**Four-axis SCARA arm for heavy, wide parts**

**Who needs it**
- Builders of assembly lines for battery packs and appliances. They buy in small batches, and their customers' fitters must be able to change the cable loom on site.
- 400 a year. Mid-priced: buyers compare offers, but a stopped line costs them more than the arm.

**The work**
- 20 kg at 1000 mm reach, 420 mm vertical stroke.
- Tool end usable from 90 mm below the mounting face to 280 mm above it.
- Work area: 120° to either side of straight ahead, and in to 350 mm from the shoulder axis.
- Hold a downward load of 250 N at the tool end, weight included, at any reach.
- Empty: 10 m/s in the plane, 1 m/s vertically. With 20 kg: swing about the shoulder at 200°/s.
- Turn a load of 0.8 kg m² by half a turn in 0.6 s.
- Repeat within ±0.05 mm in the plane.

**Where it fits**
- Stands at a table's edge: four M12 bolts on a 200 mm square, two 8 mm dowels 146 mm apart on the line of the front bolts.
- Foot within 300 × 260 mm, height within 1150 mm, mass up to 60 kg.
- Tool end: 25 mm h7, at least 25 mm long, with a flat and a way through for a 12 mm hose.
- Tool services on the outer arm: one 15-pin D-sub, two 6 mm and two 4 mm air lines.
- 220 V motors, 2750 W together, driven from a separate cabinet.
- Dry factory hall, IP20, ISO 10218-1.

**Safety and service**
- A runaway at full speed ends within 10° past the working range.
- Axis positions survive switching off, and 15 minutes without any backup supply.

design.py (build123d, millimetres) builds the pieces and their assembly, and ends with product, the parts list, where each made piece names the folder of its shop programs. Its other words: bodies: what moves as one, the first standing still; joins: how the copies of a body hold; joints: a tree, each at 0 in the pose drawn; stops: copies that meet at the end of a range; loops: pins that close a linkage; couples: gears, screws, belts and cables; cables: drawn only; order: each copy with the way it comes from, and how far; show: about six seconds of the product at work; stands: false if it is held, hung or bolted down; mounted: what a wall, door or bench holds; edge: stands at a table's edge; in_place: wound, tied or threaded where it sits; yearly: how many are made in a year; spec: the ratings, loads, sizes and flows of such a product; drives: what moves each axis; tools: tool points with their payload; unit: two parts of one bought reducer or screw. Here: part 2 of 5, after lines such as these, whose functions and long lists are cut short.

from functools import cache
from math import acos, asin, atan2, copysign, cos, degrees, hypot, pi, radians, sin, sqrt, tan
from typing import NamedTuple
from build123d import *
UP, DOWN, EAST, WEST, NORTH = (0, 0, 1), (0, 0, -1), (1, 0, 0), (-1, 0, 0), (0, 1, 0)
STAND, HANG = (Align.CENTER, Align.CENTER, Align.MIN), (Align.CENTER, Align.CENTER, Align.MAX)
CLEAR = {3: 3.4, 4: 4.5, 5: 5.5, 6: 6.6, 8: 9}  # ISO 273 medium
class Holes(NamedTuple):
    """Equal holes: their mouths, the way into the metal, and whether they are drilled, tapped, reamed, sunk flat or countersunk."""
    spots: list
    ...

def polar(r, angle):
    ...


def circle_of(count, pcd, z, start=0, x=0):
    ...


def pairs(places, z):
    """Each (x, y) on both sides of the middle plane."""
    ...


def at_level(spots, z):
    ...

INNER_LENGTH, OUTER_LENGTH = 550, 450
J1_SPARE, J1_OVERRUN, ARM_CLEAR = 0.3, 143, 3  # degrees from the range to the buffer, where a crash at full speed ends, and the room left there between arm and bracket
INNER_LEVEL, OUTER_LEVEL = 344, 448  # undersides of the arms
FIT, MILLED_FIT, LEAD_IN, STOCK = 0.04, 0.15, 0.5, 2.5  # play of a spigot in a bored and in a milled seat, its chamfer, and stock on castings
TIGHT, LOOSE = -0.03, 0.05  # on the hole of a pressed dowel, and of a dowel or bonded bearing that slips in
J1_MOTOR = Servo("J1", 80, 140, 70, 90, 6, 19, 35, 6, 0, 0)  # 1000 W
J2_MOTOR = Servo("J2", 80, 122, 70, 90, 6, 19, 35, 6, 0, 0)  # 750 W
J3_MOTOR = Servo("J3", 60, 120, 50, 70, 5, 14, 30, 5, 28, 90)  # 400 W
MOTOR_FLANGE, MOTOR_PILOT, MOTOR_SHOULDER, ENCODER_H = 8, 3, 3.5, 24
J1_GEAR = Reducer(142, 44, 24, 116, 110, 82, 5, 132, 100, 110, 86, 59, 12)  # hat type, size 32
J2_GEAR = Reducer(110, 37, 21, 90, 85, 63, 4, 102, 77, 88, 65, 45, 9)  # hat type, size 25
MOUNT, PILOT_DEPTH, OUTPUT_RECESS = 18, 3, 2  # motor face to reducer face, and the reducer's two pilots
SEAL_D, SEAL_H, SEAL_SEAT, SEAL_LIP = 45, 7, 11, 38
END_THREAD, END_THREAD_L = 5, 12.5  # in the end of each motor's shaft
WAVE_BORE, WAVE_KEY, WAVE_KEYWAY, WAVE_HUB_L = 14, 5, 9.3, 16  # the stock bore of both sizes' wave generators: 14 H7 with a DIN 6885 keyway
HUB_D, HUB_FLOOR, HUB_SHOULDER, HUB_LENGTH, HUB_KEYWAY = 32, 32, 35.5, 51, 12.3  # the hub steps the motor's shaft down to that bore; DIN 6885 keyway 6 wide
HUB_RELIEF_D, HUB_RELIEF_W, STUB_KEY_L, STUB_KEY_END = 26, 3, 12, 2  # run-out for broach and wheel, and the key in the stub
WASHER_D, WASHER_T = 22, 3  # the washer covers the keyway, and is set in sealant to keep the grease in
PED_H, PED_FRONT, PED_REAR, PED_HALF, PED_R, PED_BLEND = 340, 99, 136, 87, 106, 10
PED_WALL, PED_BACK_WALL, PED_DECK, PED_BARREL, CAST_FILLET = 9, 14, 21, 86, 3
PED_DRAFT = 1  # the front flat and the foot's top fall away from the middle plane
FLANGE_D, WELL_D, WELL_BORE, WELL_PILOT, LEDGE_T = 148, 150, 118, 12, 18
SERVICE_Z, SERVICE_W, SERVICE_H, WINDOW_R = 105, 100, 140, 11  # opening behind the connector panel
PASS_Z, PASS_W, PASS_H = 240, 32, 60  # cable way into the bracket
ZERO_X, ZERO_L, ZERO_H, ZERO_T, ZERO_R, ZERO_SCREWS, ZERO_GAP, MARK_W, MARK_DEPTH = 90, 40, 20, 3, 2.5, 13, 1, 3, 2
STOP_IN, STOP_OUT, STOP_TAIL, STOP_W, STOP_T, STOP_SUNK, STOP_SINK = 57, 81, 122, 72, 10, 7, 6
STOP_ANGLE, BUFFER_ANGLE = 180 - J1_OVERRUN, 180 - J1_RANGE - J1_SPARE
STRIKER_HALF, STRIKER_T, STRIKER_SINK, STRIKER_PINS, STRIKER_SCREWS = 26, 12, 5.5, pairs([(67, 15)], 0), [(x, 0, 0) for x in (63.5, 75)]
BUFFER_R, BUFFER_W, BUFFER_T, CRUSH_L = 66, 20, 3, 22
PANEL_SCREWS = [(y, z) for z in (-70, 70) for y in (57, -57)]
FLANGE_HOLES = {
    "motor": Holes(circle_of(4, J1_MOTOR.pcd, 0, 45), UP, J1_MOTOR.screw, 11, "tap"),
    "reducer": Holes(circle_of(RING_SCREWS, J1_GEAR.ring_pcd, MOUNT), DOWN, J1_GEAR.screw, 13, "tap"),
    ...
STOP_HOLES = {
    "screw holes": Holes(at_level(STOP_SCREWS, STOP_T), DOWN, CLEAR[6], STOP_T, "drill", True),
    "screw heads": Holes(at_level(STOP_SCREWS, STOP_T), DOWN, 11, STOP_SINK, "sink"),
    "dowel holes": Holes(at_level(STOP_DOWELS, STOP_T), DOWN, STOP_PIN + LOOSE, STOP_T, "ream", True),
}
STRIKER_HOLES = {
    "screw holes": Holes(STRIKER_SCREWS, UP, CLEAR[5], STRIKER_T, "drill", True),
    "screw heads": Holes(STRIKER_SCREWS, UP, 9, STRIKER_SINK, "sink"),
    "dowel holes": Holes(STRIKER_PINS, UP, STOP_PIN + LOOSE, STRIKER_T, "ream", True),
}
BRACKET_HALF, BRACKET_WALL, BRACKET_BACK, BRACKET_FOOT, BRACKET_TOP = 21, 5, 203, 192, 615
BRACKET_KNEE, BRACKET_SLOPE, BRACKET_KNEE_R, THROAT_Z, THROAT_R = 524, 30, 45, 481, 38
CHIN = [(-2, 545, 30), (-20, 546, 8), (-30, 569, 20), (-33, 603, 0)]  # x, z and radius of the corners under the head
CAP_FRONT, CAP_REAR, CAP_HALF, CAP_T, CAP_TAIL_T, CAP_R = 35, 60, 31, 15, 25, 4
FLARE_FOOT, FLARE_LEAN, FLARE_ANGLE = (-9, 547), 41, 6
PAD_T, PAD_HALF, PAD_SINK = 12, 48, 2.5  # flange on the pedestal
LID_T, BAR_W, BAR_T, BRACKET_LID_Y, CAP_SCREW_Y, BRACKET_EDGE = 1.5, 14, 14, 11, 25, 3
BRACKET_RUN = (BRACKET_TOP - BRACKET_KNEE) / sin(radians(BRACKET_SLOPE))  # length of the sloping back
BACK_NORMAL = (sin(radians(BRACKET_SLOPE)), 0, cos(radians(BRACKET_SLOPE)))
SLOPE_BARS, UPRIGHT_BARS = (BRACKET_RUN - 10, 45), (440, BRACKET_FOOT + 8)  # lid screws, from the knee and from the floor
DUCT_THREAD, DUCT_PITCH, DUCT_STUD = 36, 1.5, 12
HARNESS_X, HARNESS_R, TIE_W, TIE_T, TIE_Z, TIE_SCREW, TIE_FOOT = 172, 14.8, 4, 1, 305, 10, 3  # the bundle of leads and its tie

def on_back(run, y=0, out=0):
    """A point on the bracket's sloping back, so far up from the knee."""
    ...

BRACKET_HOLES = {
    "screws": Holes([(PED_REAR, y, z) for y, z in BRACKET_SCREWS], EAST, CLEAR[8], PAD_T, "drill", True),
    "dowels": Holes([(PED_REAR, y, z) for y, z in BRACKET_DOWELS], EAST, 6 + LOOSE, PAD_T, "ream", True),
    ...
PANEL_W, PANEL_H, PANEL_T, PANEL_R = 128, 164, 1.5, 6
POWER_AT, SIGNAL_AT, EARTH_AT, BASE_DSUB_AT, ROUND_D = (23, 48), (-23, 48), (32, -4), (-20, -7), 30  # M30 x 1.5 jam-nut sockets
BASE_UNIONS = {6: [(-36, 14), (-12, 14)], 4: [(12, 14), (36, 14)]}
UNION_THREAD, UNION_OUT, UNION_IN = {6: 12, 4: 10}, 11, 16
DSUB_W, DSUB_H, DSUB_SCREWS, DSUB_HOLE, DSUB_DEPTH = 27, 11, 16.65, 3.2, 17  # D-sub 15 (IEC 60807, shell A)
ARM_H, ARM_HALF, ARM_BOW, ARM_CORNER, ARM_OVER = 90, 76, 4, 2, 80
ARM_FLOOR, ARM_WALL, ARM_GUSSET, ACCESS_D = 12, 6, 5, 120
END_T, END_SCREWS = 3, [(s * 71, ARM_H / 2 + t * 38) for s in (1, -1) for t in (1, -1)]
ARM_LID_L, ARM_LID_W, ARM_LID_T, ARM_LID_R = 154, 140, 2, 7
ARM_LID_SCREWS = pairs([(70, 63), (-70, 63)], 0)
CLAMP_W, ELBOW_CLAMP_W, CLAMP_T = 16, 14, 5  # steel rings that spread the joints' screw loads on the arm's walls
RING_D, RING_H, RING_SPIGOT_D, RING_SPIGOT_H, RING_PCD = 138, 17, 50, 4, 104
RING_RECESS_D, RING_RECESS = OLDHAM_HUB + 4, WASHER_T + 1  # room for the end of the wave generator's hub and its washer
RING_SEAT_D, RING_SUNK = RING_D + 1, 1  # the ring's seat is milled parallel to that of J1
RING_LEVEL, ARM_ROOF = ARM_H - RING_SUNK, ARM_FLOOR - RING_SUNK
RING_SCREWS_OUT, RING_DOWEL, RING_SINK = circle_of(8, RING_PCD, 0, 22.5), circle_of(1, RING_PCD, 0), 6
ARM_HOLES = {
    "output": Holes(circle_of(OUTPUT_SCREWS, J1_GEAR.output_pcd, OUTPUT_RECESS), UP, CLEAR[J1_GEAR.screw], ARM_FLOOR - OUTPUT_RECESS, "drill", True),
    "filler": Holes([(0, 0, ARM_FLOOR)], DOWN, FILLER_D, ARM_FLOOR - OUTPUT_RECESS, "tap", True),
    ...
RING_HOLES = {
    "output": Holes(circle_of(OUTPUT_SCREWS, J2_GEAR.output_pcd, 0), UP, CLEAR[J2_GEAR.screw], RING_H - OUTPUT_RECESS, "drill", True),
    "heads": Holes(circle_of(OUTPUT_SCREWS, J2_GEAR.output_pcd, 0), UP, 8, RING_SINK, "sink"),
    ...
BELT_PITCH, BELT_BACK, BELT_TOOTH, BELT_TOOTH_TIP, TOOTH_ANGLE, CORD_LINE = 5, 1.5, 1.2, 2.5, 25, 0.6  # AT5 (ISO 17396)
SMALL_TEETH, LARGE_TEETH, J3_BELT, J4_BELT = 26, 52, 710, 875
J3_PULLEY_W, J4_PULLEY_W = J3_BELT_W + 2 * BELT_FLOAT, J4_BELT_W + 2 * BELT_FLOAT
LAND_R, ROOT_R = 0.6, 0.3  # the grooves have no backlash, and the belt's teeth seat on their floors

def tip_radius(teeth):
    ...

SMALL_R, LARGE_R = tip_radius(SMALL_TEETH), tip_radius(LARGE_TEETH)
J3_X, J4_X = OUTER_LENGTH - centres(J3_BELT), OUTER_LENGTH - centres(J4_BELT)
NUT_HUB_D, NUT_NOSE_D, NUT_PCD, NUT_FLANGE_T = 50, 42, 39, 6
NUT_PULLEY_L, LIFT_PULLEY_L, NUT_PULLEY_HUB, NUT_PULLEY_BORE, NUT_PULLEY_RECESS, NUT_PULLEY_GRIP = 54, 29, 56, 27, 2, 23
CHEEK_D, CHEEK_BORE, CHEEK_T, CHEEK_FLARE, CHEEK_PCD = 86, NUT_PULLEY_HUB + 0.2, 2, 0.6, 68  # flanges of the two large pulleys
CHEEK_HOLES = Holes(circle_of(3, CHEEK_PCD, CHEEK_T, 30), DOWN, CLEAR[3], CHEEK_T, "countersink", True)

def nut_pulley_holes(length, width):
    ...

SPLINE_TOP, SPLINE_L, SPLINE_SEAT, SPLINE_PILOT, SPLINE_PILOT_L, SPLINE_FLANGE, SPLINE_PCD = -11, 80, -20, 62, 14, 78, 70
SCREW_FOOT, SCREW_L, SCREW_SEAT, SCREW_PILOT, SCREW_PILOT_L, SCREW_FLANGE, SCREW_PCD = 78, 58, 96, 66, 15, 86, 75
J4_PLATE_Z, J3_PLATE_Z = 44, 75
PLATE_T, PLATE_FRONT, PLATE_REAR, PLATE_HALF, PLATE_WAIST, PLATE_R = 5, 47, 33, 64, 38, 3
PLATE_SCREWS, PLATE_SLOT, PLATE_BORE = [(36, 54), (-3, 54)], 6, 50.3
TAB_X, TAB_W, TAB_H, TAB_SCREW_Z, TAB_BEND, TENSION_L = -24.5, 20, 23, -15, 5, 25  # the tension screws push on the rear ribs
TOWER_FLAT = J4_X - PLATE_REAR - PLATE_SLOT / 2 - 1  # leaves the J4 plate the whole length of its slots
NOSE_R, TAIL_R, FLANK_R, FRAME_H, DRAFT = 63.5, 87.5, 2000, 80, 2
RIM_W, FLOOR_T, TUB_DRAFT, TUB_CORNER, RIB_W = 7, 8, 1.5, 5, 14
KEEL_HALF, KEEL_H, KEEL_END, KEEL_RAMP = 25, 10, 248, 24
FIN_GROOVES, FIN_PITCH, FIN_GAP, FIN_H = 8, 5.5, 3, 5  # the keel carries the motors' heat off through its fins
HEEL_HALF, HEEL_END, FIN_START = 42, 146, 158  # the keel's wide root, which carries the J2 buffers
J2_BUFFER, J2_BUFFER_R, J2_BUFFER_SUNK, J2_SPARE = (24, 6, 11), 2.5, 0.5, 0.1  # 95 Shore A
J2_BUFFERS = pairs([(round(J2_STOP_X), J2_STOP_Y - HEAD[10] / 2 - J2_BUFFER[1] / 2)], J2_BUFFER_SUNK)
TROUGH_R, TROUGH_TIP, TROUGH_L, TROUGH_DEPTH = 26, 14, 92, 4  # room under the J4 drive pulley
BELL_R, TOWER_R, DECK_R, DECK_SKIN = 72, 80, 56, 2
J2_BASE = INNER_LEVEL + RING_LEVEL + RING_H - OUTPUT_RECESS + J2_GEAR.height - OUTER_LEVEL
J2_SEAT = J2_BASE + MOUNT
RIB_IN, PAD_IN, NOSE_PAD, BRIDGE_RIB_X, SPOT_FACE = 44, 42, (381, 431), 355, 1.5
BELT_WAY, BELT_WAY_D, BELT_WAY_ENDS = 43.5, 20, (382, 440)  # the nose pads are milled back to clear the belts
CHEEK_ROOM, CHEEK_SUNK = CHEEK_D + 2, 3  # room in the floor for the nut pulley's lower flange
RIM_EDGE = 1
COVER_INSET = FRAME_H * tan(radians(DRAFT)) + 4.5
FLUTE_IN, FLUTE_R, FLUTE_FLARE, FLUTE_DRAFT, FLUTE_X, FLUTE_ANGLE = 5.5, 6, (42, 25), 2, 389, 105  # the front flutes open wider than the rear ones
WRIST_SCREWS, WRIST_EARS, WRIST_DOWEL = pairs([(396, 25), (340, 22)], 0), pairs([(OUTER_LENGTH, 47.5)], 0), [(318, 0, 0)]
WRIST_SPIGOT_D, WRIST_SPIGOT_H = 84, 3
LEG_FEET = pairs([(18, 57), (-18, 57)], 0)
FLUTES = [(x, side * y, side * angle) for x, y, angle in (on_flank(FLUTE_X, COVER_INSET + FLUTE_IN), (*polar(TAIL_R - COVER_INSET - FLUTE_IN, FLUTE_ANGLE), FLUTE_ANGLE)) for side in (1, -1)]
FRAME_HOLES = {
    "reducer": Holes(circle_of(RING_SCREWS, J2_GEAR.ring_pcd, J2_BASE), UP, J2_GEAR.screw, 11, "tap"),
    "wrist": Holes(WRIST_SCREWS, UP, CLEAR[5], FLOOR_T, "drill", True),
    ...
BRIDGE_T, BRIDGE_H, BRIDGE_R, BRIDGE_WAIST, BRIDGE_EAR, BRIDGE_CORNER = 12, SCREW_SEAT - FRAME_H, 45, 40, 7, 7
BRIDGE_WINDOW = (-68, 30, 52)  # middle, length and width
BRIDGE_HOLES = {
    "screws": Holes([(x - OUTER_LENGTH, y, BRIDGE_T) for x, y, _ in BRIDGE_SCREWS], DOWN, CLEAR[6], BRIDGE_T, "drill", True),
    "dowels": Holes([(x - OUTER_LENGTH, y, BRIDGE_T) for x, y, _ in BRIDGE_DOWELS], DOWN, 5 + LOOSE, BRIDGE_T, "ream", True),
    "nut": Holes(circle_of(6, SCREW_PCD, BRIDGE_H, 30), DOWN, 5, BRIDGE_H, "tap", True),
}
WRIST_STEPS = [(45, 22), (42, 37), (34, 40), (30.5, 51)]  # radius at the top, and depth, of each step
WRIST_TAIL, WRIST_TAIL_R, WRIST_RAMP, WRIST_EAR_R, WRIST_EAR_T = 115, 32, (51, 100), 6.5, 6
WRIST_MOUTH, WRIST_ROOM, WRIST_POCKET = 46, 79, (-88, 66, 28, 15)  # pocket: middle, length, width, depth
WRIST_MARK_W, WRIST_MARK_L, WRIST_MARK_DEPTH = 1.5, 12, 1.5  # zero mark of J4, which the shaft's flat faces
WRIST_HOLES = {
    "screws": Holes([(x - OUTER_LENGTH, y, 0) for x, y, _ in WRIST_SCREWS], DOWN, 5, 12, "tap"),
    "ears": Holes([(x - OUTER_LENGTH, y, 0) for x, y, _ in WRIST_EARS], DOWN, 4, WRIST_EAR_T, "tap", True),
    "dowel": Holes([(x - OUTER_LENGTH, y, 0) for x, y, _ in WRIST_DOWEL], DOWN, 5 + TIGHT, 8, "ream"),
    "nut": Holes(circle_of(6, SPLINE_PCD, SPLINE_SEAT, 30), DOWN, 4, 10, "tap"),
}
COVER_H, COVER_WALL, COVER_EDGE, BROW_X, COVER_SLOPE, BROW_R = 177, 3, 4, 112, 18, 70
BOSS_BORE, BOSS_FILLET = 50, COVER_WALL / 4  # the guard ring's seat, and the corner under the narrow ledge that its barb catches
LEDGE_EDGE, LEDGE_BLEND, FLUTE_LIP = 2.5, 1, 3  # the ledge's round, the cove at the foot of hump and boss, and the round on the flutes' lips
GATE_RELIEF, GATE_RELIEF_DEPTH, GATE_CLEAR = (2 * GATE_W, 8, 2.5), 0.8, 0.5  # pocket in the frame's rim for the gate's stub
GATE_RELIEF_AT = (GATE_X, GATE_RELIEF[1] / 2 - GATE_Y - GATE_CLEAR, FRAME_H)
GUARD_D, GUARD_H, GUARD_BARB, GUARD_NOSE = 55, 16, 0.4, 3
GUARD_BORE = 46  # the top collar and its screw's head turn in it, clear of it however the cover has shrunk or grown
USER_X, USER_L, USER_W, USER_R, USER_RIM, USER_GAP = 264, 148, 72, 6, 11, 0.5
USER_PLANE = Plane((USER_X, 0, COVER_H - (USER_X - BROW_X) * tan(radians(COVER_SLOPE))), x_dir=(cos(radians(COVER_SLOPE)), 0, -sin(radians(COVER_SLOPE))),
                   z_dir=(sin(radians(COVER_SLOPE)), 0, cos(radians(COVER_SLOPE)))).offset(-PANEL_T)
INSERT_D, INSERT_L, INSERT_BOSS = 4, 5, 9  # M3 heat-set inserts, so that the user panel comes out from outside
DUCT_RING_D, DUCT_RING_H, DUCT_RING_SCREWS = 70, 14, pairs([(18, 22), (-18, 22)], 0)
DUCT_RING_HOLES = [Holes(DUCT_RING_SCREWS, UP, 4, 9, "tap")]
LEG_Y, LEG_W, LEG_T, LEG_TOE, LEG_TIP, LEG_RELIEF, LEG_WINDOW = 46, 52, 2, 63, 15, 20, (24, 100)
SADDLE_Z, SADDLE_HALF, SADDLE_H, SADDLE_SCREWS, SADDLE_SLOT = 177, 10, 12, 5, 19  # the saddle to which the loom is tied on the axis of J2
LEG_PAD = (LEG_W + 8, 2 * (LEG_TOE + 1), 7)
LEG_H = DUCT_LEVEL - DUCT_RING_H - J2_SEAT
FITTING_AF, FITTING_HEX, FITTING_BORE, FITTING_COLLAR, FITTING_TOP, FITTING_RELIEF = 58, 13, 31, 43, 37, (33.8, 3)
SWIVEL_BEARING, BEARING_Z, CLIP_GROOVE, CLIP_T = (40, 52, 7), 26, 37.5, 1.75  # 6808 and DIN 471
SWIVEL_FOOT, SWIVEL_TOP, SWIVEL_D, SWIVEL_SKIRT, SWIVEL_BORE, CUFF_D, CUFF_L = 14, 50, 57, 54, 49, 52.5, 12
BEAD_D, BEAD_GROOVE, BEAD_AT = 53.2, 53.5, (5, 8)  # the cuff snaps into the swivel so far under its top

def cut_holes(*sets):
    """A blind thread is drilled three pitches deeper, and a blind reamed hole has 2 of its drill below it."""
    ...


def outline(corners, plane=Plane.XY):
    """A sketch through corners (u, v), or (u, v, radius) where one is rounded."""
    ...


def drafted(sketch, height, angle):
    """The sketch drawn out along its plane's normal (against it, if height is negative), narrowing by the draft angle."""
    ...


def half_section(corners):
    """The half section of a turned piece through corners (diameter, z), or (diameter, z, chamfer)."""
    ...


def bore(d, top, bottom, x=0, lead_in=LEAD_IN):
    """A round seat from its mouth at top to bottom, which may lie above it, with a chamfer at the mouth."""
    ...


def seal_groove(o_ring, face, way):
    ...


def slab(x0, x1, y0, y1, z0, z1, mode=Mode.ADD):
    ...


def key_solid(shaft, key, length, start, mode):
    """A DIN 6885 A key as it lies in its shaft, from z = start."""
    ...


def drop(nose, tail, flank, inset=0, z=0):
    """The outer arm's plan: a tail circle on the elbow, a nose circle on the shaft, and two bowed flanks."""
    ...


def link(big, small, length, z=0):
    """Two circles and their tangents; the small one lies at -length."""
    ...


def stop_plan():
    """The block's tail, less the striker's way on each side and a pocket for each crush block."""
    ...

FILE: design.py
def make_stop_block():
    with BuildPart() as block:
        extrude(stop_plan(), STOP_T)
        cut_holes(*STOP_HOLES.values())
    return block.part


def striker_plan():
    with BuildSketch() as sketch:
        Circle(STOP_OUT)
        Circle(STOP_IN, mode=Mode.SUBTRACT)
        Rectangle(STOP_OUT + 1, 2 * STRIKER_HALF, align=(Align.MIN, Align.CENTER), mode=Mode.INTERSECT)
        fillet(sketch.vertices().filter_by(lambda v: abs(v.Y) > 1), 1)
    return sketch.sketch


def make_j1_striker():
    with BuildPart() as striker:
        extrude(striker_plan(), STRIKER_T)
        cut_holes(*STRIKER_HOLES.values())
    return striker.part


def make_buffer():
    with BuildPart() as buffer:
        Box(BUFFER_W, BUFFER_T, STOP_T, align=STAND)
    return buffer.part


def make_crush_block():
    with BuildPart() as block:
        Box(BUFFER_W, CRUSH_L, STOP_T, align=STAND)
    return block.part


FLANGE_SECTION = [(J1_MOTOR.pilot, 0, LEAD_IN), (FLANGE_D - MILLED_FIT, 0, LEAD_IN), (FLANGE_D - MILLED_FIT, MOUNT + PILOT_DEPTH, LEAD_IN), (J1_GEAR.d, MOUNT + PILOT_DEPTH, LEAD_IN), (J1_GEAR.d, MOUNT),
                  (SEAL_LIP, MOUNT, LEAD_IN), (SEAL_LIP, SEAL_SEAT), (SEAL_D, SEAL_SEAT), (SEAL_D, MOTOR_SHOULDER, LEAD_IN), (J1_MOTOR.pilot, MOTOR_SHOULDER)]


def make_j1_flange():
    with BuildPart() as flange:
        revolve(half_section(FLANGE_SECTION), Axis.Z)
        seal_groove(J1_GEAR.back_seal, MOUNT, -1)
        cut_holes(*FLANGE_HOLES.values())
    return flange.part


HUB_BORE, STUB_D = J1_MOTOR.shaft + FIT / 2, WAVE_BORE - FIT / 2
HUB_SECTION = [(HUB_BORE, 0, 0.3), (HUB_D, 0, 1), (HUB_D, HUB_SHOULDER, 1), (STUB_D, HUB_SHOULDER), (STUB_D, HUB_LENGTH, LEAD_IN), (CLEAR[END_THREAD], HUB_LENGTH), (CLEAR[END_THREAD], HUB_FLOOR),
               (HUB_RELIEF_D, HUB_FLOOR), (HUB_RELIEF_D, HUB_FLOOR - HUB_RELIEF_W), (HUB_BORE, HUB_FLOOR - HUB_RELIEF_W)]
WASHER_SECTION = [(CLEAR[END_THREAD], 0), (WASHER_D, 0), (WASHER_D, WASHER_T, LEAD_IN), (CLEAR[END_THREAD], WASHER_T)]
STUB_KEY_Z = HUB_LENGTH - STUB_KEY_END - STUB_KEY_L


def make_generator_hub():
    with BuildPart() as hub:
        revolve(half_section(HUB_SECTION), Axis.Z)
        slab(0, HUB_KEYWAY, -J1_MOTOR.key / 2, J1_MOTOR.key / 2, 0, HUB_FLOOR - HUB_RELIEF_W, Mode.SUBTRACT)
        key_solid(WAVE_BORE, WAVE_KEY, STUB_KEY_L, STUB_KEY_Z, Mode.SUBTRACT)
    return hub.part


def make_hub_washer():
    with BuildPart() as washer:
        revolve(half_section(WASHER_SECTION), Axis.Z)
    return washer.part


def bracket_back(out, top, foot):
    """Corners of the bracket's back line from the head down, so far outside it."""
    knee = BRACKET_KNEE + out * tan(radians(90 - BRACKET_SLOPE) / 2)
    return [(BRACKET_BACK + out - (top - knee) / tan(radians(BRACKET_SLOPE)), top), (BRACKET_BACK + out, knee, BRACKET_KNEE_R + out), (BRACKET_BACK + out, foot)]


def clear_of_arm(room):
    """Bevels the bracket's front corners, so far clear of the inner arm on either stop"""
    for angle in (STOP_ANGLE, -STOP_ANGLE):
        section = Plane((0, 0, INNER_LEVEL), x_dir=(*polar(1, angle + 90), 0), z_dir=(*polar(1, angle), 0))
        extrude(offset(arm_outline(section), room, mode=Mode.PRIVATE), BRACKET_BACK, dir=section.z_dir, mode=Mode.SUBTRACT)


@cache
def bracket_body():
    """The outside as cast, parted on the middle plane, with stock on its head, back and flange."""
    top, face = BRACKET_TOP + STOCK, PED_REAR - STOCK
    side = outline([*bracket_back(STOCK, top - 1, BRACKET_FOOT), (PED_REAR + 1, BRACKET_FOOT), (PED_REAR + 1, THROAT_Z, THROAT_R), *CHIN, (CHIN[-1][0], top - 1)], Plane.XZ)
    cap_back = on_back((BRACKET_BACK - CAP_REAR) / BACK_NORMAL[2], out=STOCK + 0.5)
    with BuildPart() as cheeks:
        extrude(side, CAP_HALF - 2, both=True, taper=PED_DRAFT)
        crease = Plane((FLARE_FOOT[0], 0, FLARE_FOOT[1]), x_dir=(-sin(radians(FLARE_LEAN)), 0, cos(radians(FLARE_LEAN))), z_dir=(-cos(radians(FLARE_LEAN)), 0, -sin(radians(FLARE_LEAN))))
        wide = BRACKET_HALF + 70 * tan(radians(FLARE_ANGLE))
        half = [(-500, BRACKET_HALF), (0, BRACKET_HALF), (70, wide)]
        extrude(outline([*half, *[(u, -v) for u, v in reversed(half)]], crease), 400, both=True, mode=Mode.INTERSECT)
        front = cheeks.faces().filter_by(lambda f: abs(f.normal_at().Y) < 0.5 and f.normal_at().X < 0.05 and f.normal_at().Z < 0.5 and f.center().Z > PED_H - PAD_HALF)
        fillet(front.edges().filter_by(lambda e: min(abs(v.Y) for v in e.vertices()) > BRACKET_HALF - 0.1), BRACKET_EDGE)
    with BuildPart() as body:
        add(cheeks.part)
        extrude(outline([(-CAP_FRONT, top), (-CAP_FRONT, BRACKET_TOP - CAP_T), (CAP_REAR, BRACKET_TOP - CAP_TAIL_T), cap_back[::2], bracket_back(STOCK + 0.5, top, 0)[0]], Plane.XZ), CAP_HALF, both=True, taper=PED_DRAFT)
        fillet(body.edges().filter_by(lambda e: abs(abs(e.center().Y) - CAP_HALF) < 0.1).sort_by(Axis.X)[:2], CAP_R)
        extrude(outline([(face, BRACKET_FOOT - 1), (PED_REAR + PAD_T, BRACKET_FOOT - 1), (PED_REAR + PAD_T, PED_H), (face, PED_H)], Plane.XZ), PAD_HALF, both=True, taper=PED_DRAFT)
        fillet([e for e in body.edges() if abs(e.center().X - PED_REAR - PAD_T) < 1 and abs(abs(e.center().Y) - BRACKET_HALF) < 0.1], CAST_FILLET)
        clear_of_arm(ARM_CLEAR)
    return body.part


@cache
def bracket_room(out=10):
    """The cable channel, open to the back between the bars that take the lid's screws."""
    wall, roof = BRACKET_WALL + 1, BRACKET_TOP - CAP_T
    mouth = on_back(SLOPE_BARS[0] - BAR_W / 2 - 2, out=-BAR_T - 2)
    reach = on_back(SLOPE_BARS[0] - BAR_W / 2 - 2, out=out)
    chin = [(CHIN[0][0] - 4, CHIN[0][1] + wall + 2, 15), (CHIN[2][0] + wall, CHIN[2][1] - 2, 15), (CHIN[2][0] + wall - 1, roof, CAST_FILLET)]
    floor = BRACKET_FOOT + BAR_W + 2
    with BuildPart() as room:
        with BuildSketch(Plane.XZ):
            add(outline([*bracket_back(out, reach[2], floor), (PED_REAR + PAD_T, floor, CAST_FILLET), (PED_REAR + PAD_T, PED_H), (PED_REAR + wall + 2, PED_H + 30), (PED_REAR + wall + 2, THROAT_Z + 4, THROAT_R + wall),
                         *chin, (DUCT_THREAD / 2 + 4, roof), mouth[::2]]))
            for x, z, turn in ((*on_back(SLOPE_BARS[1], out=STOCK - BAR_T / 2)[::2], -BRACKET_SLOPE), (BRACKET_BACK + STOCK - BAR_T / 2, UPRIGHT_BARS[0], 90)):
                with Locations((x, z)):
                    RectangleRounded(BAR_W, BAR_T + STOCK, CAST_FILLET, rotation=turn, mode=Mode.SUBTRACT)
        extrude(amount=BRACKET_HALF - BRACKET_WALL, both=True)
        fillet([e for side in room.faces().filter_by(Plane.XZ) for e in side.outer_wire().edges()], CAST_FILLET - 0.5)
        clear_of_arm(ARM_CLEAR + BRACKET_WALL)
    return room.part


def bracket_window():
    with BuildSketch(Plane.YZ.offset(PED_REAR - STOCK - 1)) as sketch:
        with Locations((0, PASS_Z)):
            RectangleRounded(PASS_W - 1, PASS_H, WINDOW_R)
    return sketch.sketch


def make_cable_bracket():
    with BuildPart() as bracket:
        add(bracket_body())
        add(bracket_room(), mode=Mode.SUBTRACT)
        extrude(outline([*bracket_back(0, BRACKET_TOP, 0), (PED_REAR, 0), (PED_REAR, PED_H + 5), (-PED_REAR, PED_H + 5), (-PED_REAR, BRACKET_TOP)], Plane.XZ), PED_HALF, both=True, mode=Mode.INTERSECT)
        extrude(bracket_window(), PAD_T + 2 * STOCK, mode=Mode.SUBTRACT)
        bore(DUCT_THREAD, BRACKET_TOP, BRACKET_TOP - CAP_T - 3, lead_in=0)
        bore(DUCT_THREAD - DUCT_PITCH, BRACKET_TOP, BRACKET_TOP - CAP_T - 8, lead_in=0)
        cut_holes(*BRACKET_HOLES.values())
    return bracket.part


BRACKET_LID_RUN, BRACKET_LID_HOLE, BRACKET_LID_HEAD = BRACKET_RUN - 3, 5, 14  # the lid's head is as wide as the bracket's cap
BRACKET_LID_EDGE = 0.3  # brushed round before painting


def make_bracket_lid():
    inner, outer = on_back(BRACKET_LID_RUN), on_back(BRACKET_LID_RUN, out=LID_T)
    with BuildPart() as lid:
        extrude(outline([*bracket_back(0, inner[2], BRACKET_FOOT + 1), *reversed(bracket_back(LID_T, outer[2], BRACKET_FOOT + 1))], Plane.XZ), BRACKET_HALF, both=True)
        extrude(outline([on_back(BRACKET_LID_RUN - back, out=out)[::2] for back, out in ((0, 0), (0, LID_T), (BRACKET_LID_HEAD, LID_T), (BRACKET_LID_HEAD, 0))], Plane.XZ), CAP_HALF, both=True)
        skin = lid.faces().filter_by(lambda face: face.normal_at().dot(Vector(BACK_NORMAL)) > 0.4 and face.area > 2 * CAP_HALF * BRACKET_LID_HEAD)
        fillet([edge for edge in skin.edges() if sum(edge in face.edges() for face in skin) == 1], BRACKET_LID_EDGE)
        cut_holes(*[Holes(holes.spots, tuple(-v for v in holes.way), BRACKET_LID_HOLE, LID_T) for holes in (BRACKET_HOLES["upright"], BRACKET_HOLES["slope"])])
    return lid.part


def dsub_cutout(x, y, turn=0):
    """Cuts the opening and the two screw holes of a D-sub 15 from the sketch at hand."""
    with Locations(Location((x, y), turn)):
        RectangleRounded(DSUB_W, DSUB_H, 2, mode=Mode.SUBTRACT)
        with Locations((DSUB_SCREWS, 0), (-DSUB_SCREWS, 0)):
            Circle(DSUB_HOLE / 2, mode=Mode.SUBTRACT)


def round_cutouts(spots, d):
    with Locations(*spots):
        Circle(d / 2, mode=Mode.SUBTRACT)


def make_connector_panel():
    with BuildPart() as panel:
        with BuildSketch():
            RectangleRounded(PANEL_W, PANEL_H, PANEL_R)
            round_cutouts(PANEL_SCREWS, CLEAR[4])
            round_cutouts([POWER_AT, SIGNAL_AT], ROUND_D + 0.5)
            round_cutouts([EARTH_AT], CLEAR[5])
            for tube, spots in BASE_UNIONS.items():
                round_cutouts(spots, UNION_THREAD[tube] + 0.5)
            dsub_cutout(*BASE_DSUB_AT)
        extrude(amount=PANEL_T)
    return panel.part


# ================================================================ inner arm
def arm_outline(plane):
    with BuildSketch(plane) as sketch:
        with BuildLine():
            Line((-ARM_HALF, 0), (ARM_HALF, 0))
            ThreePointArc((ARM_HALF, 0), (ARM_HALF + ARM_BOW, ARM_H / 2), (ARM_HALF, ARM_H))
            Line((ARM_HALF, ARM_H), (-ARM_HALF, ARM_H))
            ThreePointArc((-ARM_HALF, ARM_H), (-ARM_HALF - ARM_BOW, ARM_H / 2), (-ARM_HALF, 0))
        make_face()
        fillet(sketch.vertices(), ARM_CORNER)
    return sketch.sketch


def arm_chamber(plane):
    side, low, high = ARM_HALF + ARM_BOW - ARM_WALL - 1, ARM_FLOOR, ARM_H - ARM_FLOOR
    half = [(side - ARM_GUSSET, low, 3), (side, low + ARM_GUSSET, 3), (side, high - ARM_GUSSET, 3), (side - ARM_GUSSET, high, 3)]
    return outline([*half, *[(-y, z, r) for y, z, r in reversed(half)]], plane)


def make_inner_arm():
    start, length = Plane.YZ.offset(-ARM_OVER), INNER_LENGTH + 2 * ARM_OVER
    with BuildPart() as arm:
        extrude(arm_outline(start), length, dir=EAST)
        extrude(arm_chamber(start), length, dir=EAST, mode=Mode.SUBTRACT)
        bore(J1_GEAR.output, 0, OUTPUT_RECESS)
        seal_groove(J1_GEAR.face_seal, OUTPUT_RECESS, 1)
        bore(ACCESS_D, ARM_H, ARM_H - ARM_FLOOR - 1)
        bore(ACCESS_D, 0, ARM_FLOOR + 1, INNER_LENGTH)
        bore(RING_SEAT_D, ARM_H, RING_LEVEL, INNER_LENGTH, lead_in=0)
        bore(RING_SPIGOT_D, RING_LEVEL, ARM_H - ARM_FLOOR - 1, INNER_LENGTH)
        cut_holes(*ARM_HOLES.values())
    return arm.part


def clamp_ring(pcd, width, spots, screw):
    with BuildPart() as ring:
        with BuildSketch():
            Circle((pcd + width) / 2)
            round_cutouts([(0, 0)], pcd - width)
            round_cutouts(at_level(spots, 0), CLEAR[screw])
        extrude(amount=CLAMP_T)
    return ring.part


def make_clamp_ring():
    return clamp_ring(J1_GEAR.output_pcd, CLAMP_W, ARM_HOLES["output"].spots, J1_GEAR.screw)


def make_elbow_clamp_ring():
    return clamp_ring(RING_PCD, ELBOW_CLAMP_W, RING_SCREWS_OUT, 6)


def make_end_plate():
    with BuildPart() as plate:
        with BuildSketch():
            add(arm_outline(Plane.XY))
            round_cutouts(END_SCREWS, CLEAR[5])
            round_cutouts([(0, 0)], MARK_W + 1)  # zero mark of J1
        extrude(amount=END_T)
    return plate.part


def make_arm_lid():
    with BuildPart() as lid:
        with BuildSketch():
            RectangleRounded(ARM_LID_L, ARM_LID_W, ARM_LID_R)
            round_cutouts(ARM_LID_SCREWS, CLEAR[5])
        extrude(amount=ARM_LID_T)
    return lid.part


RING_SECTION = [(0, -RING_SPIGOT_H), (RING_SPIGOT_D - MILLED_FIT, -RING_SPIGOT_H, LEAD_IN), (RING_SPIGOT_D - MILLED_FIT, 0), (RING_D, 0, LEAD_IN), (RING_D, RING_H, LEAD_IN), (J2_GEAR.output, RING_H, LEAD_IN),
                (J2_GEAR.output, RING_H - OUTPUT_RECESS), (0, RING_H - OUTPUT_RECESS)]


def make_elbow_ring():
    with BuildPart() as ring:
        revolve(half_section(RING_SECTION), Axis.Z)
        seal_groove(J2_GEAR.face_seal, RING_H - OUTPUT_RECESS, -1)
        bore(RING_RECESS_D, RING_H - OUTPUT_RECESS, RING_H - OUTPUT_RECESS - RING_RECESS, lead_in=0)
        cut_holes(*RING_HOLES.values())
    return ring.part


# ================================================================ outer arm
RIM_INSET = FRAME_H * tan(radians(DRAFT)) + RIM_W
J3_RIBS, J4_RIBS = ([centre + x for x, _ in PLATE_SCREWS] for centre in (J3_X, J4_X))


def tub_plan(ribs, tower):
    """The open top of the frame, less the ribs and pads that stand in from its walls."""
    with BuildSketch(Plane.XY.offset(FRAME_H + STOCK)) as sketch:
        add(drop(NOSE_R, TAIL_R, FLANK_R, RIM_INSET))
        pads = [(x, RIB_W, RIB_IN) for x in ribs] + [(BRIDGE_RIB_X, RIB_W, PAD_IN), (sum(NOSE_PAD) / 2, NOSE_PAD[1] - NOSE_PAD[0], PAD_IN)]
        for x, width, inner in pads:
            with Locations(*pairs([(x, inner + TAIL_R / 2)], 0)):
                RectangleRounded(width, TAIL_R, CAST_FILLET + 1, mode=Mode.SUBTRACT)
        if tower:
            Circle(TOWER_R, mode=Mode.SUBTRACT)
        else:
            round_cutouts(at_level(FLUTES[2:], 0), RIB_W - 2)
        fillet([v for v in sketch.vertices() if sharp(sketch.edges(), v)], TUB_CORNER)
    return sketch.sketch


def sharp(edges, vertex):
    ways = [e.tangent_at(end) for e in edges for end in (0, 1) if (e.position_at(end) - Vector(vertex)).length < 1e-4]
    return abs(ways[0].dot(ways[1])) < 0.999


def keel_plan():
    half = [(BELL_R / 2, HEEL_HALF), (HEEL_END, HEEL_HALF, 8), (FIN_START, KEEL_HALF, 8), (KEEL_END + 1, KEEL_HALF)]
    return outline([*[(x, -y, *r) for x, y, *r in half], *reversed(half)])


@cache
def frame_casting():
    """The frame as cast, parted at its underside, with stock on the rim, the ribs, the deck and the wrist's seat."""
    top = FRAME_H + STOCK
    with BuildPart() as tub:
        add(drafted(tub_plan(J3_RIBS + J4_RIBS, True), FLOOR_T - top, TUB_DRAFT))
        fillet(tub.edges().group_by(Axis.Z)[0], CAST_FILLET - 0.5)
        add(drafted(tub_plan(J3_RIBS, True), J4_PLATE_Z + STOCK - top, TUB_DRAFT))
        add(drafted(tub_plan(J3_RIBS, False), J2_SEAT + DECK_SKIN - top, TUB_DRAFT))
    with BuildPart() as trough:
        extrude(link(TROUGH_R, TROUGH_TIP, TROUGH_L, FLOOR_T + 1).moved(Pos(J4_X, 0) * Rot(Z=180)), -TROUGH_DEPTH - 1, taper=5)
        fillet(trough.edges().group_by(Axis.Z)[0], CAST_FILLET)
    with BuildPart() as frame:
        extrude(keel_plan(), -KEEL_H, taper=DRAFT)
        extrude(outline([(KEEL_END, 0), (KEEL_END - KEEL_RAMP, -KEEL_H), (KEEL_END + 2, -KEEL_H), (KEEL_END + 2, 0)], Plane.XZ), TAIL_R, both=True, mode=Mode.SUBTRACT)
        extrude(link(WRIST_EARS[0][1] + WRIST_EAR_R + 4, WRIST_TAIL_R + 6, WRIST_TAIL).moved(Pos(OUTER_LENGTH, 0)), -STOCK, taper=30)
        extrude(drop(NOSE_R, TAIL_R, FLANK_R), top, taper=DRAFT)
        fillet([e for e in frame.edges().filter_by(Axis.X) if abs(e.center().Z) < 0.1 and abs(abs(e.center().Y) - KEEL_HALF) < 0.1], CAST_FILLET - 0.5)
        add(tub.part, mode=Mode.SUBTRACT)
        add(trough.part, mode=Mode.SUBTRACT)
        lean = tan(radians(DRAFT))
        ceiling = J2_BASE - PILOT_DEPTH
        with BuildPart(mode=Mode.SUBTRACT) as bell:
            with Locations((0, 0, -KEEL_H)):
                Cone(BELL_R + KEEL_H * lean, BELL_R - ceiling * lean, ceiling + KEEL_H, align=STAND)
            fillet(bell.edges().group_by(Axis.Z)[-1], CAST_FILLET)
    return frame.part


PLATE_ROOM, J2_BUFFER_MOUTH = PLATE_HALF + 2, 4
J2_BUFFER_SEATS = [(x, y + copysign(J2_BUFFER_MOUTH / 2, y), z) for x, y, z in J2_BUFFERS]

def make_outer_arm_frame():
    with BuildPart() as frame:
        add(frame_casting())
        slab(-2 * TAIL_R, 2 * OUTER_LENGTH, -2 * TAIL_R, 2 * TAIL_R, FRAME_H, 2 * FRAME_H, Mode.SUBTRACT)
        chamfer(frame.faces().sort_by(Axis.Z)[-1].outer_wire().edges(), RIM_EDGE)
        slab(KEEL_END + 5, 2 * OUTER_LENGTH, -TAIL_R, TAIL_R, -KEEL_H, 0, Mode.SUBTRACT)
        with BuildSketch(Plane.XY.offset(-KEEL_H)):
            with Locations((KEEL_END, 0)), GridLocations(0, FIN_PITCH, 1, FIN_GROOVES):
                SlotCenterToCenter(2 * (KEEL_END - FIN_START), FIN_GAP)
        extrude(amount=FIN_H, mode=Mode.SUBTRACT)
        with BuildSketch(Plane.XY.offset(J2_BUFFER_SUNK)):
            with Locations(*[spot[:2] for spot in J2_BUFFER_SEATS]):
                RectangleRounded(J2_BUFFER[0], J2_BUFFER[1] + J2_BUFFER_MOUTH, J2_BUFFER_R)
        extrude(amount=-KEEL_H - 1, mode=Mode.SUBTRACT)
        for ribs, level in ((J3_RIBS, J3_PLATE_Z), (J4_RIBS, J4_PLATE_Z)):
            slab(ribs[1] - RIB_W, ribs[0] + RIB_W, -PLATE_ROOM, PLATE_ROOM, level, FRAME_H, Mode.SUBTRACT)
        slab(TOWER_FLAT, TOWER_R + 5, -PLATE_WAIST, PLATE_WAIST, J4_PLATE_Z - 1, FRAME_H, Mode.SUBTRACT)
        with BuildSketch(Plane.XY.offset(J2_SEAT)):
            add(deck_face())
        extrude(amount=2 * DECK_SKIN, mode=Mode.SUBTRACT)
        bore(J2_MOTOR.pilot, J2_SEAT, J2_SEAT - MOTOR_SHOULDER)
        bore(SEAL_D, J2_SEAT - MOTOR_SHOULDER, J2_SEAT - SEAL_SEAT)
        bore(SEAL_LIP, J2_SEAT, J2_BASE - 1, lead_in=0)
        bore(J2_GEAR.d, J2_BASE - PILOT_DEPTH, J2_BASE)
        seal_groove(J2_GEAR.back_seal, J2_BASE, 1)
        bore(WRIST_SPIGOT_D, 0, FLOOR_T + 1, OUTER_LENGTH)
        bore(CHEEK_ROOM, FLOOR_T + 1, FLOOR_T - CHEEK_SUNK, OUTER_LENGTH, lead_in=0)
        with BuildSketch(Plane.XY.offset(FLOOR_T)):
            with Locations(*pairs([(sum(BELT_WAY_ENDS) / 2, BELT_WAY - BELT_WAY_D / 2)], 0)):
                SlotCenterToCenter(BELT_WAY_ENDS[1] - BELT_WAY_ENDS[0], BELT_WAY_D)
        extrude(amount=FRAME_H, mode=Mode.SUBTRACT)
        with BuildSketch(Plane(GATE_RELIEF_AT)):
            RectangleRounded(*GATE_RELIEF)
        extrude(amount=-GATE_RELIEF_DEPTH, mode=Mode.SUBTRACT)
        cut_holes(*FRAME_HOLES.values())
    return frame.part


def make_j2_buffer():
    with BuildPart() as buffer:
        with BuildSketch():
            RectangleRounded(*J2_BUFFER[:2], J2_BUFFER_R)
        extrude(amount=-J2_BUFFER[2])
    return buffer.part


def deck_face():
    """What is milled flat on the deck: the motor's seat, and a pad for each leg of the conduit support."""
    with BuildSketch() as sketch:
        Circle(DECK_R)
        RectangleRounded(*LEG_PAD)
    return sketch.sketch


@cache
def wrist_body():
    """The outside as cast, parted on its top face, which has stock for the spigot."""
    top, lean = WRIST_SPIGOT_H + STOCK, tan(radians(DRAFT))
    (r1, z1), (r2, z2), *small = WRIST_STEPS
    with BuildPart() as housing:
        extrude(link(r2, WRIST_TAIL_R - (r1 - r2), WRIST_TAIL, -z1), z1 - z2, taper=DRAFT)
        extrude(outline([(-WRIST_RAMP[0], -z2), (-WRIST_RAMP[1], -z1), (-2 * WRIST_TAIL, -z1), (-2 * WRIST_TAIL, -z2)], Plane.XZ), r1, both=True, mode=Mode.SUBTRACT)
        extrude(link(r1 + top * lean, WRIST_TAIL_R + top * lean, WRIST_TAIL, top), -z1 - top, taper=DRAFT)
        for (r, z), (_, above) in zip(small, WRIST_STEPS[1:]):
            with Locations((0, 0, -above)):
                Cone(r - (z - above) * lean, r, z - above, align=HANG)
        with BuildSketch(Plane.XY.offset(top)):
            SlotCenterToCenter(2 * WRIST_EARS[0][1], 2 * WRIST_EAR_R, rotation=90)
        extrude(amount=-top - WRIST_EAR_T, taper=DRAFT)
    return housing.part


@cache
def wrist_casting():
    top, (middle, length, width, depth) = WRIST_SPIGOT_H + STOCK, WRIST_POCKET
    with BuildPart() as housing:
        add(wrist_body())
        with BuildPart(mode=Mode.SUBTRACT) as pocket:
            with BuildSketch(Plane.XY.offset(top)):
                with Locations((middle, 0)):
                    RectangleRounded(length, width, 8)
            extrude(amount=-top - depth, taper=2 * DRAFT)
            fillet(pocket.edges().group_by(Axis.Z)[0], CAST_FILLET)
        revolve(half_section([(0, top), (WRIST_ROOM - 2 * STOCK - 2, top), (WRIST_ROOM - 2 * STOCK - 4, SPLINE_SEAT + STOCK), (SPLINE_PILOT - 2 * STOCK, SPLINE_SEAT + STOCK), (SPLINE_PILOT - 2 * STOCK - 2, WRIST_FLOOR + STOCK),
                              (WRIST_MOUTH - 2 * STOCK, WRIST_FLOOR + STOCK), (WRIST_MOUTH - 2 * STOCK - 2, -WRIST_STEPS[-1][1]), (0, -WRIST_STEPS[-1][1])]), Axis.Z, mode=Mode.SUBTRACT)
    return housing.part


WRIST_FLOOR = SPLINE_SEAT - SPLINE_PILOT_L - 1


def make_wrist_housing():
    with BuildPart() as housing:
        add(wrist_casting())
        revolve(half_section([(0, WRIST_SPIGOT_H), (WRIST_SPIGOT_D - FIT, WRIST_SPIGOT_H, LEAD_IN), (WRIST_SPIGOT_D - FIT, 0), (4 * WRIST_TAIL, 0), (4 * WRIST_TAIL, 10), (0, 10)]), Axis.Z, mode=Mode.SUBTRACT)
        bore(WRIST_ROOM, WRIST_SPIGOT_H, SPLINE_SEAT, lead_in=0)
        bore(SPLINE_PILOT, SPLINE_SEAT, WRIST_FLOOR)
        bore(WRIST_MOUTH, 0, -WRIST_STEPS[-1][1], lead_in=0)
        with BuildSketch(Plane.YZ.offset(WRIST_STEPS[1][0] - WRIST_MARK_DEPTH)):
            with Locations((0, -WRIST_STEPS[1][1])):
                SlotCenterToCenter(2 * WRIST_MARK_L, WRIST_MARK_W, rotation=90)
        extrude(amount=2 * WRIST_MARK_DEPTH, mode=Mode.SUBTRACT)
        cut_holes(*WRIST_HOLES.values())
    return housing.part


def bridge_plan():
    (ex, ey, _), _, (bx, by, _), _ = BRIDGE_HOLES["screws"].spots
    ear, r = BRIDGE_EAR, BRIDGE_CORNER
    half = [(0, BRIDGE_R), (ex + ear, BRIDGE_R, r - 2), (ex + ear, ey + ear, r - 2), (ex - ear, ey + ear, r - 2), (ex - ear, BRIDGE_WAIST, r), (bx + ear, BRIDGE_WAIST, r), (bx + ear, by + ear, r - 2), (bx - ear, by + ear, r - 2)]
    with BuildSketch() as sketch:
        add(outline([*half, *[(x, -y, *radius) for x, y, *radius in reversed(half)]]))
        Circle(BRIDGE_R)
    return sketch.sketch


def bridge_window():
    middle, length, width = BRIDGE_WINDOW
    with BuildSketch() as sketch:
        with Locations((middle, 0)):
            RectangleRounded(length, width, BRIDGE_CORNER)
    return sketch.sketch


def make_nut_bridge():
    with BuildPart() as bridge:
        extrude(bridge_plan(), BRIDGE_T)
        Cylinder(BRIDGE_R, BRIDGE_H, align=STAND)
        extrude(bridge_window(), BRIDGE_T, mode=Mode.SUBTRACT)
        bore(SCREW_PILOT, BRIDGE_H, 0)
        cut_holes(*BRIDGE_HOLES.values())
    return bridge.part


@cache
def toothed(teeth):
    """The outline of an AT5 pulley: each groove is as wide and as deep as the belt's tooth."""
    tip = tip_radius(teeth)
    half = [(tip - BELT_TOOTH, BELT_TOOTH_TIP / 2, ROOT_R), (tip + BELT_TOOTH, BELT_TOOTH_TIP / 2 + 2 * BELT_TOOTH * tan(radians(TOOTH_ANGLE)))]
    groove = outline([*half, *[(x, -y, *r) for x, y, *r in reversed(half)]])
    with BuildSketch() as sketch:
        Circle(tip)
        with PolarLocations(0, teeth):
            add(groove, mode=Mode.SUBTRACT)
        fillet([v for v in sketch.vertices() if hypot(v.X, v.Y) > tip - 0.01], LAND_R)
    return sketch.sketch


def nut_pulley_section(length, width):
    return [(NUT_PULLEY_BORE, 0), (NUT_HUB_D, 0), (NUT_HUB_D, -NUT_PULLEY_RECESS, LEAD_IN), (NUT_PULLEY_HUB, -NUT_PULLEY_RECESS, LEAD_IN), (NUT_PULLEY_HUB, length - width),
            (2 * LARGE_R + 2, length - width), (2 * LARGE_R + 2, length), (NUT_PULLEY_BORE, length, LEAD_IN)]


def nut_pulley(length, width):
    with BuildPart() as pulley:
        extrude(toothed(LARGE_TEETH), length, both=True)
        revolve(half_section(nut_pulley_section(length, width)), Axis.Z, mode=Mode.INTERSECT)
        cut_holes(*nut_pulley_holes(length, width).values())
    return pulley.part


def make_nut_pulley():
    return nut_pulley(NUT_PULLEY_L, J4_PULLEY_W)


def make_lift_pulley():
    return nut_pulley(LIFT_PULLEY_L, J3_PULLEY_W)


CHEEK_SECTION = [(CHEEK_BORE, 0), (2 * LARGE_R, 0), (CHEEK_D, CHEEK_FLARE), (CHEEK_D, CHEEK_T), (CHEEK_BORE, CHEEK_T)]


def make_pulley_flange():
    with BuildPart() as flange:
        revolve(half_section(CHEEK_SECTION), Axis.Z)
        cut_holes(CHEEK_HOLES)
    return flange.part


def plate_plan(tab_end):
    """A motor plate seen from above, with its two tabs ending at tab_end."""
    half = [(PLATE_FRONT, PLATE_HALF, PLATE_R), (tab_end, PLATE_HALF), (tab_end, PLATE_HALF - TAB_W), (TAB_X + TAB_BEND + 6, PLATE_HALF - TAB_W, 2), (TAB_X + TAB_BEND + 6, PLATE_WAIST, 2), (-PLATE_REAR, PLATE_WAIST, PLATE_R)]
    with BuildSketch() as sketch:
        add(outline([*half, *[(x, -y, *r) for x, y, *r in reversed(half)]]))
        round_cutouts([(0, 0)], PLATE_BORE)
        with Locations(*pairs(PLATE_SCREWS, 0)):
            SlotCenterToCenter(PLATE_SLOT, CLEAR[6], mode=Mode.SUBTRACT)
    return sketch.sketch


TAB_HOLES = Holes(pairs([(TAB_X - PLATE_T, PLATE_SCREWS[0][1])], TAB_SCREW_Z), EAST, 5, PLATE_T, "tap", True)
J3_PLATE_HOLES = Holes(circle_of(4, J3_MOTOR.pcd, PLATE_T, 45), DOWN, 5, PLATE_T, "tap", True)
J4_PLATE_HOLES = Holes(at_level(J3_PLATE_HOLES.spots, 0), UP, CLEAR[5], PLATE_T, "countersink", True)  # the belt runs close under these screws


def motor_plate(holes):
    root = TAB_X + TAB_BEND
    with BuildPart() as plate:
        extrude(plate_plan(root), PLATE_T)
        for y in (PLATE_HALF, TAB_W - PLATE_HALF):
            extrude(outline([(root + 1, 0), (TAB_X, 0, TAB_BEND), (TAB_X, -TAB_H), (TAB_X - PLATE_T, -TAB_H), (TAB_X - PLATE_T, PLATE_T, TAB_BEND + PLATE_T), (root + 1, PLATE_T)], Plane.XZ.offset(-y)), TAB_W, dir=(0, -1, 0))
        cut_holes(holes, TAB_HOLES)
    return plate.part


def make_j3_plate():
    return motor_plate(J3_PLATE_HOLES)


def make_j4_plate():
    return motor_plate(J4_PLATE_HOLES)


def make_support_leg():
    inner = LEG_Y - LEG_T
    with BuildPart() as leg:
        extrude(outline([(LEG_TOE, 0), (LEG_TOE, LEG_T), (LEG_Y, LEG_T, LEG_T), (LEG_Y, LEG_H, 2 * LEG_T), (LEG_TIP, LEG_H), (LEG_TIP, LEG_H - LEG_T), (inner, LEG_H - LEG_T, LEG_T), (inner, 0, 2 * LEG_T)], Plane.YZ), LEG_W / 2, both=True)
        with BuildSketch(Plane.XZ.offset(-LEG_Y)):
            with Locations((0, LEG_H / 2)):
                SlotOverall(LEG_WINDOW[1], LEG_WINDOW[0], rotation=90)
            with Locations((SADDLE_SCREWS, SADDLE_Z), (-SADDLE_SCREWS, SADDLE_Z)):
                Circle(CLEAR[3] / 2)
        extrude(amount=LEG_T, mode=Mode.SUBTRACT)
        cut_holes(Holes(LEG_FEET[::2], UP, CLEAR[5], LEG_T), Holes(at_level(DUCT_RING_SCREWS[::2], LEG_H), DOWN, CLEAR[4], LEG_T), Holes([(0, 0, LEG_H)], DOWN, 2 * LEG_RELIEF, LEG_T))
    return leg.part


SADDLE_HOLES = Holes([(s * SADDLE_SCREWS, LEG_Y - LEG_T, 0) for s in (1, -1)], (0, -1, 0), INSERT_D, INSERT_L + 3)


def make_loom_saddle():
    with BuildPart() as saddle:
        slab(-SADDLE_HALF, SADDLE_HALF, 0, LEG_Y - LEG_T, -SADDLE_H / 2, SADDLE_H / 2)
        revolve(half_section([(0, -SADDLE_H), (2 * HARNESS_R + 3, -SADDLE_H), (2 * HARNESS_R + 3, -SADDLE_H / 2), (2 * HARNESS_R, -TIE_W), (2 * HARNESS_R, TIE_W), (2 * HARNESS_R + 3, SADDLE_H / 2), (0, SADDLE_H / 2)]), Axis.Z, mode=Mode.SUBTRACT)
        slab(-SADDLE_HALF, SADDLE_HALF, 0, HARNESS_R - 2.5, -SADDLE_H / 2, SADDLE_H / 2, Mode.SUBTRACT)
        slab(-SADDLE_HALF, SADDLE_HALF, SADDLE_SLOT, SADDLE_SLOT + 2 * TIE_T, -TIE_W / 2 - 0.5, TIE_W / 2 + 0.5, Mode.SUBTRACT)
        cut_holes(SADDLE_HOLES)
    return saddle.part


DUCT_RING_SECTION = [(DUCT_THREAD, 0), (DUCT_RING_D, 0, LEAD_IN), (DUCT_RING_D, DUCT_RING_H, LEAD_IN), (DUCT_THREAD, DUCT_RING_H)]
FITTING_SECTION = [(FITTING_BORE, -DUCT_STUD, 1), (DUCT_THREAD, -DUCT_STUD, 1), (DUCT_THREAD, -FITTING_RELIEF[1]), (FITTING_RELIEF[0], -FITTING_RELIEF[1]), (FITTING_RELIEF[0], 0), (FITTING_COLLAR, 0),
                   (FITTING_COLLAR, BEARING_Z), (SWIVEL_BEARING[0], BEARING_Z), (SWIVEL_BEARING[0], CLIP_Z := BEARING_Z + SWIVEL_BEARING[2]), (CLIP_GROOVE, CLIP_Z), (CLIP_GROOVE, CLIP_Z + CLIP_T + 0.1),
                   (SWIVEL_BEARING[0], CLIP_Z + CLIP_T + 0.1), (SWIVEL_BEARING[0], FITTING_TOP, LEAD_IN), (FITTING_BORE, FITTING_TOP, 1)]
SWIVEL_SECTION = [(SWIVEL_BORE, SWIVEL_FOOT), (SWIVEL_SKIRT, SWIVEL_FOOT, LEAD_IN), (SWIVEL_SKIRT, BEARING_Z - 2), (SWIVEL_D, BEARING_Z - 0.5), (SWIVEL_D, SWIVEL_TOP, LEAD_IN), (CUFF_D, SWIVEL_TOP, LEAD_IN),
                  *[(d, SWIVEL_TOP - BEAD_AT[k]) for d, k in ((CUFF_D, 0), (BEAD_GROOVE, 0), (BEAD_GROOVE, 1), (CUFF_D, 1))],
                  (CUFF_D, CLIP_Z + 1), (SWIVEL_BEARING[1] + LOOSE, CLIP_Z), (SWIVEL_BEARING[1] + LOOSE, BEARING_Z), (SWIVEL_BORE, BEARING_Z)]
GUARD_SECTION = [(GUARD_BORE, GUARD_H, LEAD_IN), (GUARD_D, GUARD_H, LEAD_IN), (GUARD_D, 0), (BOSS_BORE - 0.2, 0), (BOSS_BORE - 0.2, -COVER_WALL - 0.2), (BOSS_BORE + 2 * GUARD_BARB, -COVER_WALL - 0.2),
                 (BOSS_BORE + 2 * GUARD_BARB, -COVER_WALL - 0.6), (BOSS_BORE - 1, -COVER_WALL - GUARD_NOSE), (GUARD_BORE, -COVER_WALL - GUARD_NOSE)]


def make_duct_ring():
    with BuildPart() as ring:
        revolve(half_section(DUCT_RING_SECTION), Axis.Z)
        cut_holes(*DUCT_RING_HOLES)
    return ring.part


def make_conduit_fitting():
    with BuildPart() as fitting:
        with BuildSketch():
            RegularPolygon(FITTING_AF / 2, 6, major_radius=False)
            Circle(FITTING_BORE / 2, mode=Mode.SUBTRACT)
        extrude(amount=FITTING_HEX)
        revolve(half_section(FITTING_SECTION), Axis.Z)
    return fitting.part


def make_conduit_swivel():
    with BuildPart() as swivel:
        revolve(half_section(SWIVEL_SECTION), Axis.Z)
    return swivel.part


def make_guard_ring():
    with BuildPart() as ring:
        revolve(half_section(GUARD_SECTION), Axis.Z)
    return ring.part


def roofed(plan, roof, edge):
    """A drafted wall on plan under a roof line, with its top edge rounded."""
    with BuildPart() as part:
        extrude(plan, COVER_H + 5, taper=DRAFT)
        extrude(outline([(-2 * TAIL_R, -1), *roof, (roof[-1][0], -1)], Plane.XZ), 2 * TAIL_R, both=True, mode=Mode.INTERSECT)
        tops = [face for face in part.faces() if face.normal_at().Z > 0.5]
        fillet([e for face in part.faces() if abs(face.normal_at().Z) < 0.5 for e in face.edges() if any(e in top.edges() for top in tops)], edge)
    return part.part


def roof_line(level, knee, slope, radius, wall):
    end = OUTER_LENGTH + NOSE_R
    knee -= wall * tan(radians(slope) / 2)
    return [(-2 * TAIL_R, level - wall), (knee, level - wall, radius - wall), (end, level - wall - (end - knee) * tan(radians(slope)))]


def user_opening(margin, top, bottom, draft):
    """The user panel's outline less margin, drawn straight down, between two levels measured upward from the panel's underside."""
    with BuildPart() as part:
        with BuildSketch(Plane.XY.offset(USER_PLANE.origin.Z + 40)):
            with Locations((USER_PLANE.origin.X, 0)):
                grow = 40 * tan(radians(draft))
                RectangleRounded((USER_L - 2 * margin) * cos(radians(COVER_SLOPE)) + 2 * grow, USER_W - 2 * margin + 2 * grow, USER_R + grow)
        extrude(amount=-80, taper=draft)
        split(bisect_by=USER_PLANE.offset(top), keep=Keep.BOTTOM)
        split(bisect_by=USER_PLANE.offset(bottom), keep=Keep.TOP)
    return part.part


def flutes(wall):
    """The four screws' flutes, which lean inward from the floors that the heads bear on."""
    with BuildPart() as cutters:
        for k, (x, y, angle) in enumerate(FLUTES):
            r, flare = FLUTE_R + wall, FLUTE_FLARE[k // 2]
            (ax, ay), (dx, dy) = polar(r, 90 + flare), polar(30, flare)
            with BuildSketch(Plane((x, y, COVER_WALL - wall), x_dir=(*polar(1, angle), 0))):
                with BuildLine():
                    ThreePointArc((ax, ay), (-r, 0), (ax, -ay))
                    Polyline((ax, -ay), (ax + dx, -ay - dy), (ax + dx, ay + dy), (ax, ay))
                make_face()
            extrude(amount=COVER_H + 5, dir=(*polar(-tan(radians(FLUTE_DRAFT)), angle), 1))
    return cutters.part


def fluted_wall():
    """The cover's wall at full height, a hair outside it, with the flutes and their rounded lips."""
    with BuildPart() as part:
        extrude(drop(NOSE_R, TAIL_R, FLANK_R, COVER_INSET - 0.1, -1), COVER_H + 5, taper=DRAFT)
        add(flutes(0), mode=Mode.SUBTRACT)
        fillet(part.edges(Select.NEW).filter_by(lambda edge: edge.length > COVER_H), FLUTE_LIP)
    return part.part
